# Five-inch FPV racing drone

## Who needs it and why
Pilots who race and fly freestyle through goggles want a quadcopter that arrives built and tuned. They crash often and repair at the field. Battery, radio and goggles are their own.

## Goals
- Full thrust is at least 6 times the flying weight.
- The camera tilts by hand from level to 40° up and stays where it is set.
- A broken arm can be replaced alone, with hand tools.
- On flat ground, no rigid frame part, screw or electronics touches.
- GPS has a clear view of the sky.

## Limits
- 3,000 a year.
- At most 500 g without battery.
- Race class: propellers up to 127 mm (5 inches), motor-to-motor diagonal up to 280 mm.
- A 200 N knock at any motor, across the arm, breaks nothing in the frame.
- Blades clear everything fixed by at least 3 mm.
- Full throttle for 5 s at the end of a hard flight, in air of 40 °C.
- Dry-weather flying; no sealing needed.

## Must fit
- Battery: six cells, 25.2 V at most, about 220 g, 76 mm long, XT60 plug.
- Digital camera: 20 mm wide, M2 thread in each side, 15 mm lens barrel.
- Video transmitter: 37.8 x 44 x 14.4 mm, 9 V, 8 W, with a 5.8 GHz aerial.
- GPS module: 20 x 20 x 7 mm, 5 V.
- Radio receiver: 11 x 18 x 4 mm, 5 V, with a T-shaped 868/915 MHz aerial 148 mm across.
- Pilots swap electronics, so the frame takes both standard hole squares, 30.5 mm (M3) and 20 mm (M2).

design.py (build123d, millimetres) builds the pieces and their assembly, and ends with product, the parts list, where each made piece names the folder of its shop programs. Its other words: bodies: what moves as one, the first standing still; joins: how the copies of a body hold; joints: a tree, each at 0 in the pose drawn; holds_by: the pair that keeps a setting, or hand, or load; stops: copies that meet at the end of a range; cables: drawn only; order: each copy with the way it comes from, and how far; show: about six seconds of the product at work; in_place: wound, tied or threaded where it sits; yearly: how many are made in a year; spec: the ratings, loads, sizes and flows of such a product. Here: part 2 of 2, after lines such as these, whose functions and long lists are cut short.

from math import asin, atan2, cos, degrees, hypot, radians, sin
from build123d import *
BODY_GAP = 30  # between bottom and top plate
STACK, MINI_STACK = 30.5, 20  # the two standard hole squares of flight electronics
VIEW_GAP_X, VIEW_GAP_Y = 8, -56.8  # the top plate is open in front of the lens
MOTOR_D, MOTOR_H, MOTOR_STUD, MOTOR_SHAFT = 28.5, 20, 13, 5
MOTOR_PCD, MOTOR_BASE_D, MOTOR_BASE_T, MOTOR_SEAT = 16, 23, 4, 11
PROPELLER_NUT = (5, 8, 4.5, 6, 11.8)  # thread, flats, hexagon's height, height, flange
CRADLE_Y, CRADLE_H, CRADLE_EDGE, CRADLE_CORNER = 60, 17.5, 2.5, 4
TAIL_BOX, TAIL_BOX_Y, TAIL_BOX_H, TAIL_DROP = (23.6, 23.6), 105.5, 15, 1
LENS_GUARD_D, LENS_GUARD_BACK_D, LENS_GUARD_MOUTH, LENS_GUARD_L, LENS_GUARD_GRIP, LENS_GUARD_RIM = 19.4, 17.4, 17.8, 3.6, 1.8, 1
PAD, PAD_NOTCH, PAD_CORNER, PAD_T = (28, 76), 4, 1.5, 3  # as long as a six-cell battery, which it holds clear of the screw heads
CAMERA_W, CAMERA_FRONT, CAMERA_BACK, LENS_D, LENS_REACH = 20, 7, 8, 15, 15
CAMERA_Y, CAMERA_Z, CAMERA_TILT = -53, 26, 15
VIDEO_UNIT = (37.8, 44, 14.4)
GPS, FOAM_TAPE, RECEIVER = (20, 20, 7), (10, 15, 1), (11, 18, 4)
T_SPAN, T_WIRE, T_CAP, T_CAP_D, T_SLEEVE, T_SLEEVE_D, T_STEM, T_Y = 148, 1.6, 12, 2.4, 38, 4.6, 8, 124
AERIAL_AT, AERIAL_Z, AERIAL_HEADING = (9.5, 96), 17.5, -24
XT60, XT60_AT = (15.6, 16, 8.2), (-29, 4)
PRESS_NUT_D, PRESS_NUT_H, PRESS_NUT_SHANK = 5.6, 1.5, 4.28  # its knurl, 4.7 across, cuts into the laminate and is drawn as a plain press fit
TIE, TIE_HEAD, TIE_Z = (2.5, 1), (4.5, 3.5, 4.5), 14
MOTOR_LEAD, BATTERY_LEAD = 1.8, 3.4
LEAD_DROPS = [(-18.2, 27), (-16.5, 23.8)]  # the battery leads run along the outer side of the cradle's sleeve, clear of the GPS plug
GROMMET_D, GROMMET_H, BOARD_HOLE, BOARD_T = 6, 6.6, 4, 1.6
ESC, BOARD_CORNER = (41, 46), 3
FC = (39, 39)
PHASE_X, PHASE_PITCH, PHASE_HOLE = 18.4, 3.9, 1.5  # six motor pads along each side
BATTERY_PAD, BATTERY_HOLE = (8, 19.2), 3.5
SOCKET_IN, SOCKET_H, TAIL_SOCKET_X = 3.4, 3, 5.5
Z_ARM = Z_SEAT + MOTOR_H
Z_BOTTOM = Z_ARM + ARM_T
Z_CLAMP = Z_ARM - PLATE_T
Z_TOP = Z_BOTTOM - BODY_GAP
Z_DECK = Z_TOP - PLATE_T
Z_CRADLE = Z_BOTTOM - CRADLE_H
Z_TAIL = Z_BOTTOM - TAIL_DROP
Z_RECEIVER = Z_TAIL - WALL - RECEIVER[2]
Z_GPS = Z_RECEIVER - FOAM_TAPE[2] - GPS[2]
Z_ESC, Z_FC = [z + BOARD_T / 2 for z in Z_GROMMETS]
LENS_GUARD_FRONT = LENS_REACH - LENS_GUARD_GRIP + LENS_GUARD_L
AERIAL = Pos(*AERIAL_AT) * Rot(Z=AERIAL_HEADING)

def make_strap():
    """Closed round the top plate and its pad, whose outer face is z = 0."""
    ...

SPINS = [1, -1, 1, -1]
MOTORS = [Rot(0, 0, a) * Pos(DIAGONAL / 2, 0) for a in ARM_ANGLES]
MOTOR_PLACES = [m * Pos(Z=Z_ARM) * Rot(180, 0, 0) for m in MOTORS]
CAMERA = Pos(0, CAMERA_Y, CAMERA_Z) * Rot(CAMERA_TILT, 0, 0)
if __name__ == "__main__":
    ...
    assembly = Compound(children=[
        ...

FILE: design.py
        Pos(Z=Z_DECK - PAD_T) * make_strap(),  # Battery strap-1
    ])


def made(folder, material, finish, **more):
    return {"folder": folder, "material": material, "finish": finish, **more}


def bought(name, material, finish, grams, **more):
    return {"bought": name, "material": material, "finish": finish, "grams": grams, **more}

def thread(d, pitch, start, end, male=False):
    return {"male": male, "d": d, "pitch": pitch, "from": start, "to": end}


def copies(name, *numbers):
    return [f"{name}-{n}" for n in numbers]


LAMINATE, CARBON, GREEN, BLACK = "carbon fibre laminate", "#45464b plastic", "#3cf08c plastic", "#18181b plastic"
MOTOR, CAMERA_UNIT = "brushless outrunner motor 2208, 1800 KV, 25.2 V 36 A, shaft M5", "digital FPV camera, 20 mm, M2 sides"
MOTOR_HOLES = [p.position for p in PolarLocations(MOTOR_PCD / 2, 4, 45)]
PROPELLERS = ["Propeller CW-1", "Propeller CCW-1", "Propeller CW-2", "Propeller CCW-2"]
GUARDS = ["Right guard-1", "Left guard-1", "Right guard-2", "Left guard-2"]
ALL = range(1, 5)
UP, DOWN, AFT, AHEAD = (0, 0, 1), (0, 0, -1), (0, 1, 0), (0, -1, 0)
AERIAL_WAY = Plane(AERIAL).x_dir

# The camera tilts from 12 degrees down, where the lens guard's rim meets the bottom plate, to 45 up, where its cone meets the top plate
RIM_REACH, RIM_ANGLE = hypot(LENS_GUARD_FRONT, LENS_GUARD_D / 2), atan2(LENS_GUARD_D / 2, LENS_GUARD_FRONT)
CONE_ANGLE = atan2((LENS_GUARD_D - LENS_GUARD_BACK_D) / 2, LENS_GUARD_L - LENS_GUARD_RIM)
CONE_OFFSET = LENS_GUARD_BACK_D / 2 * cos(CONE_ANGLE) - (LENS_REACH - LENS_GUARD_GRIP) * sin(CONE_ANGLE)
WINDOW_EDGE = (CAMERA_Z - Z_TOP, CAMERA_Y - VIEW_GAP_Y)
TILT = [degrees(a) - CAMERA_TILT for a in (RIM_ANGLE - asin((Z_BOTTOM - CAMERA_Z) / RIM_REACH), atan2(*WINDOW_EDGE) - CONE_ANGLE - asin(CONE_OFFSET / hypot(*WINDOW_EDGE)))]


def put(names, way, travel=40):
    return {"put": names, "from": way, "travel": travel}


def cable(d, colour, *stations):
    return {"d": d, "finish": f"{colour} rubber", "through": [["frame", list(point), list(way)] for point, way in stations]}


def harness(colours, *stations):
    """Thin wires side by side, at the sockets' pitch: in a row along x, unless a station names another way."""
    rows = [(Vector(point), way, Vector(*across or (1, 0, 0))) for point, way, *across in stations]
    return [cable(0.8, colour, *[(point + across * (k - (len(colours) - 1) / 2), way) for point, way, across in rows]) for k, colour in enumerate(colours)]


def motor_lead(motor, k):
    """From the stator along the arm, under the press nut and onto its pad."""
    sx, sy = [1 if v > 0 else -1 for v in tuple(motor.position)[:2]]
    beside, lying, low = (MOTOR_LEAD + 0.1) * (k - 1), Z_ARM - MOTOR_LEAD / 2, Z_CLAMP - 4
    run = [(motor * Pos(-back, sx * sy * beside, z)).position for back, z in ((9, Z_ARM - MOTOR_BASE_T), (13, lying), (66, lying), (77, low), (87, low))]
    return cable(MOTOR_LEAD, "black", *[(p, (-sx, -sy, 0)) for p in run], ((sx * (23 - beside), sy * 15, low + 1.5), (0, -sy, 0)),
                 ((sx * PHASE_X, sy * PHASE_PITCH * (k + 0.5), Z_ESC), (-sx, 0, -1)))


def battery_lead(k, colour, *run):
    """From its pad along its run across the stack's back, down through the tie and out past the top plate's edge to the plug."""
    side = 2 * k - 1
    return cable(BATTERY_LEAD, colour, ((side * BATTERY_PAD[0], BATTERY_PAD[1], Z_ESC - BOARD_T), (-1, k, -1)), *run,
                 ((*LEAD_DROPS[k], TIE_Z + TIE[0] / 2), DOWN), ((XT60_AT[0] + 3.6 * side, XT60_AT[1] + XT60[1] / 2, XT60[2] / 2), (0, -1, -1)))


Z_SOCKETS, Z_VIDEO = Z_FC - BOARD_T - SOCKET_H / 2, Z_CRADLE + 3
SERIAL = ("red", "black", "black", "black")  # pins 1 to 4: supply, ground, transmit, receive
VIDEO_LEAD_X = TAIL_SOCKET_X - 1  # on pins 1 to 4 of the video socket's six
VIDEO_FRONT, VIDEO_BACK = CRADLE_Y - VIDEO_UNIT[1] / 2, CRADLE_Y + VIDEO_UNIT[1] / 2
camera_cable = cable(2, "black", ((CAMERA * Pos(0, CAMERA_BACK, 0)).position, AFT), ((0, -31, 17), DOWN), ((0, -20, Z_TOP + 2.4), AFT), ((0, 16, Z_TOP + 2.4), AFT), ((-0.5, 33, Z_CRADLE - 3), (0, 1, 1)), ((-0.5, VIDEO_FRONT, Z_VIDEO), AFT))
camera_cable["through"][0][0] = "camera"
CABLES = [
    *[motor_lead(motor, k) for motor in MOTORS for k in range(3)],
    battery_lead(0, "red", ((-14.7, 21.2, 23.3), (-3, 3, -1))),
    battery_lead(1, "black", ((0, 22, 21.5), (-1, 0, 0)), ((-12, 22.1, 20.5), (-3, 0, -1))),
    camera_cable,
    *harness(("black", *("white",) * 4, "yellow", "black", "red"), ((0, -ESC[1] / 2, Z_ESC - BOARD_T - SOCKET_H / 2), AHEAD), ((0, -27, Z_FC), DOWN), ((0, -FC[1] / 2, Z_SOCKETS), AFT)),
    *harness(SERIAL, ((VIDEO_LEAD_X, FC[1] / 2, Z_SOCKETS), AFT), ((VIDEO_LEAD_X, 32, Z_SOCKETS), (0, 1, 1)), ((3.5, VIDEO_FRONT, Z_VIDEO), AFT)),
    *harness(SERIAL, ((-TAIL_SOCKET_X, FC[1] / 2, Z_SOCKETS), (1, 2, 0)), ((-4, 28, Z_SOCKETS), AFT), ((-2.5, 83, Z_CRADLE - 1), AFT), ((-2.5, 86, Z_CRADLE + 2), UP), ((-2.5, 90, Z_TAIL - 7), UP), ((-2.5, 94, Z_TAIL - 2), AFT),
             ((-2.5, 96, Z_GPS + GPS[2]), DOWN)),
    *harness(SERIAL[::-1], ((-FC[0] / 2, 0, Z_SOCKETS), (-1, 0, 0), AHEAD), ((-20, 0, 13.5), (1, 0, 0), AHEAD), ((4, 12, 13.5), AFT), ((2.5, 83, Z_CRADLE - 1), AFT), ((2.5, 86, Z_CRADLE + 2), UP),
             ((2.5, 90, Z_TAIL - 7), UP), ((2.5, 96, Z_TAIL), AFT), ((2.5, 104, Z_RECEIVER + RECEIVER[2]), (0, 1, -1))),
    cable(1.2, "black", ((0, T_Y - T_STEM, Z_TAIL), (0, -1, -2)), ((0, TAIL_BOX_Y + RECEIVER[1] / 2, Z_RECEIVER + 2), (0, -1, -1))),
    cable(1.8, "black", ((*AERIAL_AT, AERIAL_Z), -AERIAL_WAY), ((-3, 94, AERIAL_Z + 3.5), (-4, -4, 3)), ((-6.5, VIDEO_BACK, Z_CRADLE + 4.5), AHEAD)),  # the aerial's coax, in one wide arc
]

product = {
    "name": "250 mm FPV quadcopter",
    "yearly": 3000,
    "pieces": {
        "Bottom plate": made("bottom_plate", LAMINATE, CARBON),
        "Arm": made("arm", LAMINATE, CARBON),
        "Clamp plate": made("clamp_plate", LAMINATE, CARBON),
        "Top plate": made("top_plate", LAMINATE, CARBON),
        "Side plate": made("side_plate", LAMINATE, CARBON),
        "Right guard": made("guard_right", "TPU", GREEN),
        "Left guard": made("guard_left", "TPU", GREEN),
        "Front bumper": made("front_bumper", "TPU", GREEN),

        "Rear bumper": made("rear_bumper", "TPU", GREEN),
        "Cradle": made("cradle", "TPU", GREEN),
        "Camera mount": made("camera_mount", "TPU", GREEN),
        "Lens guard": made("lens_guard", "TPU", GREEN),
        "Tail mount": made("tail_mount", "TPU", BLACK),
        "Aerial holder": made("aerial_holder", "TPU", BLACK),
        "Propeller CW": made("propeller_cw", "PC", BLACK),
        "Propeller CCW": made("propeller_ccw", "PC", BLACK),
        "Battery pad": made("battery_pad", "rubber", "black rubber"),
        "Speed controller": made("speed_controller", "FR4", "#1c4f8c plastic"),
        "Flight controller": made("flight_controller", "FR4", "#1c4f8c plastic"),  # both boards take stock firmware, which is left out
        "Stack screw": {"bought": "ISO7380 M3x30", "finish": "nickel"},
        "Standoff screw": {"bought": "ISO7380 M3x16", "finish": "nickel"},
        "Arm screw": {"bought": "ISO7380 M3x12", "finish": "nickel"},
        "Motor screw": {"bought": "ISO7380 M3x10", "finish": "nickel"},
        "Bumper screw": {"bought": "ISO7380 M3x10", "finish": "nickel"},
        "Top screw": {"bought": "ISO7380 M3x10", "finish": "nickel"},
        "Camera screw": {"bought": "ISO4762 M2x6"},
        "Wave washer": {"bought": "DIN137 M2", "finish": "blackened steel"},
        "Press nut": bought("knurled broaching nut M3 for laminate, hole 4.2", "steel", "zinc steel", 0.3, threads=[thread(3, 0.5, [0, 0, -PRESS_NUT_H], [0, 0, PRESS_NUT_H])]),
        "Stack nut": {"bought": "ISO10511 M3"},
        "Propeller nut": bought("flanged nyloc lock nut M5, low", "steel", "blackened steel", 2, threads=[thread(5, 0.8, [0, 0, 0], [0, 0, PROPELLER_NUT[3]])]),
        "Long standoff": bought("aluminium round spacer M3 x 30, threaded, outside 5", "aluminium", "black anodised", 1.1, threads=[thread(3, 0.5, [0, 0, 0], [0, 0, BODY_GAP])]),
        "Short standoff": bought("aluminium round spacer M3 x 22, threaded, outside 5", "aluminium", "black anodised", 0.8, threads=[thread(3, 0.5, [0, 0, 0], [0, 0, Z_CLAMP - Z_TOP])]),
        "Grommet": bought("silicone damping grommet M3 x 6.6 for a 4 mm hole", "silicone", "black rubber", 0.1),
        "Motor base": bought(MOTOR, "aluminium 7075", "black anodised", 5, threads=[thread(3, 0.5, [p.X, p.Y, 0], [p.X, p.Y, MOTOR_BASE_T]) for p in MOTOR_HOLES]),
        "Motor stator": bought(MOTOR, "copper on silicon steel", "copper", 16),
        "Motor ring": bought(MOTOR, "steel", "steel", 8),
        "Motor bell": bought(MOTOR, "aluminium and steel", "black anodised", 7, threads=[thread(5, 0.8, [0, 0, MOTOR_H], [0, 0, MOTOR_H + MOTOR_STUD], True)]),
        "Camera body": bought(CAMERA_UNIT, "aluminium", "aluminium", 6, threads=[thread(2, 0.4, [s * CAMERA_W / 2, 0, 0], [s * (CAMERA_W / 2 - 4), 0, 0]) for s in (-1, 1)]),
        "Camera lens": bought(CAMERA_UNIT, "glass", BLACK, 2),
        "Video unit": bought("digital video transmitter 5.8 GHz, 9 V 8 W", "aluminium", "#3a3b40 paint", 37),
        "Video aerial": bought("5.8 GHz aerial on stiff coax, with hexagon foot, lead and MMCX plug", "ABS", BLACK, 4),
        "T aerial": bought("868/915 MHz T aerial", "TPE", BLACK, 3.5),

        "GPS module": bought("GPS module 20 x 20, 5 V", "ceramic", "#2a2b2f plastic", 6),
        "Receiver": bought("radio receiver 11 x 18, 5 V", "FR4", "#55565a plastic", 1),
        "Capacitor": bought("polymer capacitor 470 uF 35 V, low ESR, 10 x 12", "aluminium", "aluminium", 1.5),
        "Capacitor sleeve": bought("PVC heat-shrink sleeve for a 10 mm capacitor, wall 0.2, 12 long", "PVC", BLACK, 0.1),
        "Capacitor bed": bought("neutral-cure silicone adhesive", "silicone", "black rubber", 0.2),
        "Foam tape": bought("double-sided foam tape 10 x 15 x 1", "foam", "black rubber", 0.1),
        "Battery plug": bought("XT60 plug, 60 A", "PA6", "yellow plastic", 4),
        "Lead tie": bought("cable tie 2.5 x 100, nylon, 80 N", "PA6", BLACK, 0.2, flexible=True),
        "Lead tape": bought("self-adhesive cloth tape 15 x 40", "fabric", "black fabric", 0.1),
        "Battery strap": bought("hook-and-loop battery strap 20 x 220", "fabric", "black fabric", 4, flexible=True),  # long enough for a battery, drawn as one tight turn
    },
    "bodies": {
        "frame": ["Bottom plate-1"],
        **{f"rotor {n}": [f"Motor bell-{n}", f"Motor ring-{n}", PROPELLERS[n - 1], f"Propeller nut-{n}"] for n in ALL},
        "camera": ["Camera body-1", "Camera lens-1", "Lens guard-1", *copies("Camera screw", 1, 2)],
    },
    "joins": [
        *[[nut, "Clamp plate-1", "press"] for nut in copies("Press nut", *range(1, 9))],
        *[[f"Grommet-{n}", "Speed controller-1", "snap"] for n in ALL],
        *[[f"Grommet-{n + 4}", "Flight controller-1", "snap"] for n in ALL],
        ["Capacitor-1", "Speed controller-1", "solder"],
        ["Capacitor sleeve-1", "Capacitor-1", "press"],
        ["Capacitor bed-1", "Speed controller-1", "glue"],
        ["Lens guard-1", "Camera lens-1", "press"],
        ["Video unit-1", "Cradle-1", "snap"],
        ["GPS module-1", "Tail mount-1", "snap"],
        *[["Foam tape-1", unit, "glue"] for unit in ("GPS module-1", "Receiver-1")],
        ["T aerial-1", "Tail mount-1", "press"],
        ["Video aerial-1", "Aerial holder-1", "press"],
        ["Battery pad-1", "Top plate-1", "glue"],
        ["Lead tie-1", "Cradle-1", "tie"],
        *[[f"Lead tape-{n}", f"Arm-{n}", "glue"] for n in ALL],
        *[[f"Motor screw-{n + 1}", f"Motor base-{n // 4 + 1}", "glue"] for n in range(16)],  # thread locker, which the frame's screws get as well
    ],
    "joints": [
        *[{"name": f"motor {n}", "type": "hinge", "on": "frame", "moves": f"rotor {n}", "at": list(p.position), "axis": UP} for n, p in zip(ALL, MOTOR_PLACES)],
        {"name": "camera tilt", "type": "hinge", "on": "frame", "moves": "camera", "at": list(CAMERA.position), "axis": [1, 0, 0], "range": TILT, "holds_by": ["Camera mount-1", "Camera body-1"]},
    ],
    "stops": [{"joint": "camera tilt", "at": at, "between": ["Lens guard-1", plate]} for at, plate in zip(TILT, ("Bottom plate-1", "Top plate-1"))],
    "cables": CABLES,
    "order": [
        {"put": ["Bottom plate-1"]},
        *[put([f"Arm-{n}"], DOWN) for n in ALL],
        {"group": "clamp", "steps": [{"put": ["Clamp plate-1"]}, put(copies("Press nut", *range(1, 9)), DOWN)]},
        put(["@clamp"], DOWN),
        put(copies("Arm screw", *ALL) + copies("Stack screw", *ALL) + copies("Standoff screw", *ALL), UP),
        put(copies("Short standoff", *ALL), DOWN),
        put(["Front bumper-1", "Rear bumper-1"], UP),
        put(copies("Bumper screw", *ALL), UP),
        put(copies("Long standoff", *ALL), DOWN),
        put(GUARDS, UP),
        *[put([f"Motor {part}-{n}" for part in ("base", "stator", "ring", "bell")], DOWN) for n in ALL],
        put(copies("Motor screw", *range(1, 17)), UP),
        {"group": "speed controller", "steps": [
            {"put": ["Capacitor-1"]}, put(["Capacitor sleeve-1"], AHEAD), put(["Capacitor bed-1"], DOWN), put(["Speed controller-1"], DOWN), put(copies("Grommet", *ALL), UP)]},
        put(["@speed controller"], DOWN),
        put(copies("Lead tape", *ALL), DOWN),
        {"group": "flight controller", "steps": [{"put": ["Flight controller-1"]}, put(copies("Grommet", 5, 6, 7, 8), UP)]},
        put(["@flight controller"], DOWN),
        put(copies("Stack nut", *ALL), DOWN),
        {"group": "camera", "steps": [
            {"put": ["Camera body-1", "Camera lens-1"]},
            put(["Lens guard-1"], (0, -cos(radians(CAMERA_TILT)), -sin(radians(CAMERA_TILT)))),
            *[put([f"{piece}-{n}"], (side, 0, 0)) for piece in ("Camera mount", "Side plate", "Wave washer", "Camera screw") for n, side in ((1, -1), (2, 1))]]},
        put(["@camera"], DOWN),
        {"group": "tail", "steps": [
            {"put": ["GPS module-1"]}, *[put([f"{piece}-1"], UP) for piece in ("Foam tape", "Receiver", "Tail mount")],
            {"put": ["T aerial-1"], "in_place": "threaded"}]},  # its whips go through the eyes from inside, with the soft forks bent apart
        put(["@tail"], DOWN),
        {"group": "video", "steps": [{"put": ["Cradle-1"]}, put(["Video unit-1"], AFT, 60)]},
        put(["@video"], DOWN),
        {"put": ["Lead tie-1"], "in_place": "tied"},
        {"group": "aerial", "steps": [{"put": ["Aerial holder-1"]}, put(["Video aerial-1"], tuple(AERIAL_WAY))]},
        put(["@aerial"], DOWN),
        put(["Top plate-1"], DOWN),
        put(copies("Top screw", *range(1, 9)), DOWN),
        put(["Battery pad-1"], DOWN),
        put(["Battery plug-1"], (-1, 0, 0)),
        {"put": ["Battery strap-1"], "in_place": "threaded"},
        put(PROPELLERS, DOWN),
        put(copies("Propeller nut", *ALL), DOWN),
    ],
    "show": [
        {"move": {"camera tilt": TILT[0] + 2}, "seconds": 0.8},
        {"move": {"camera tilt": TILT[1] - 2}, "seconds": 1},
        {"light": True, "seconds": 0.5},
        {"move": {f"motor {n}": 1800 * spin for n, spin in zip(ALL, SPINS)}, "seconds": 4, "steady": True},
    ],
    "spec": {  # the pilot's own six-cell battery feeds the plug, unfused as in all such craft
        "volts": 25.2, "grams": 490, "mates": [["Bottom plate-1", f"holes {STACK}"]],
        "loads": [{"on": f"Motor base-{n}", "newtons": 15, "way": DOWN} for n in ALL],  # full thrust
    },
}
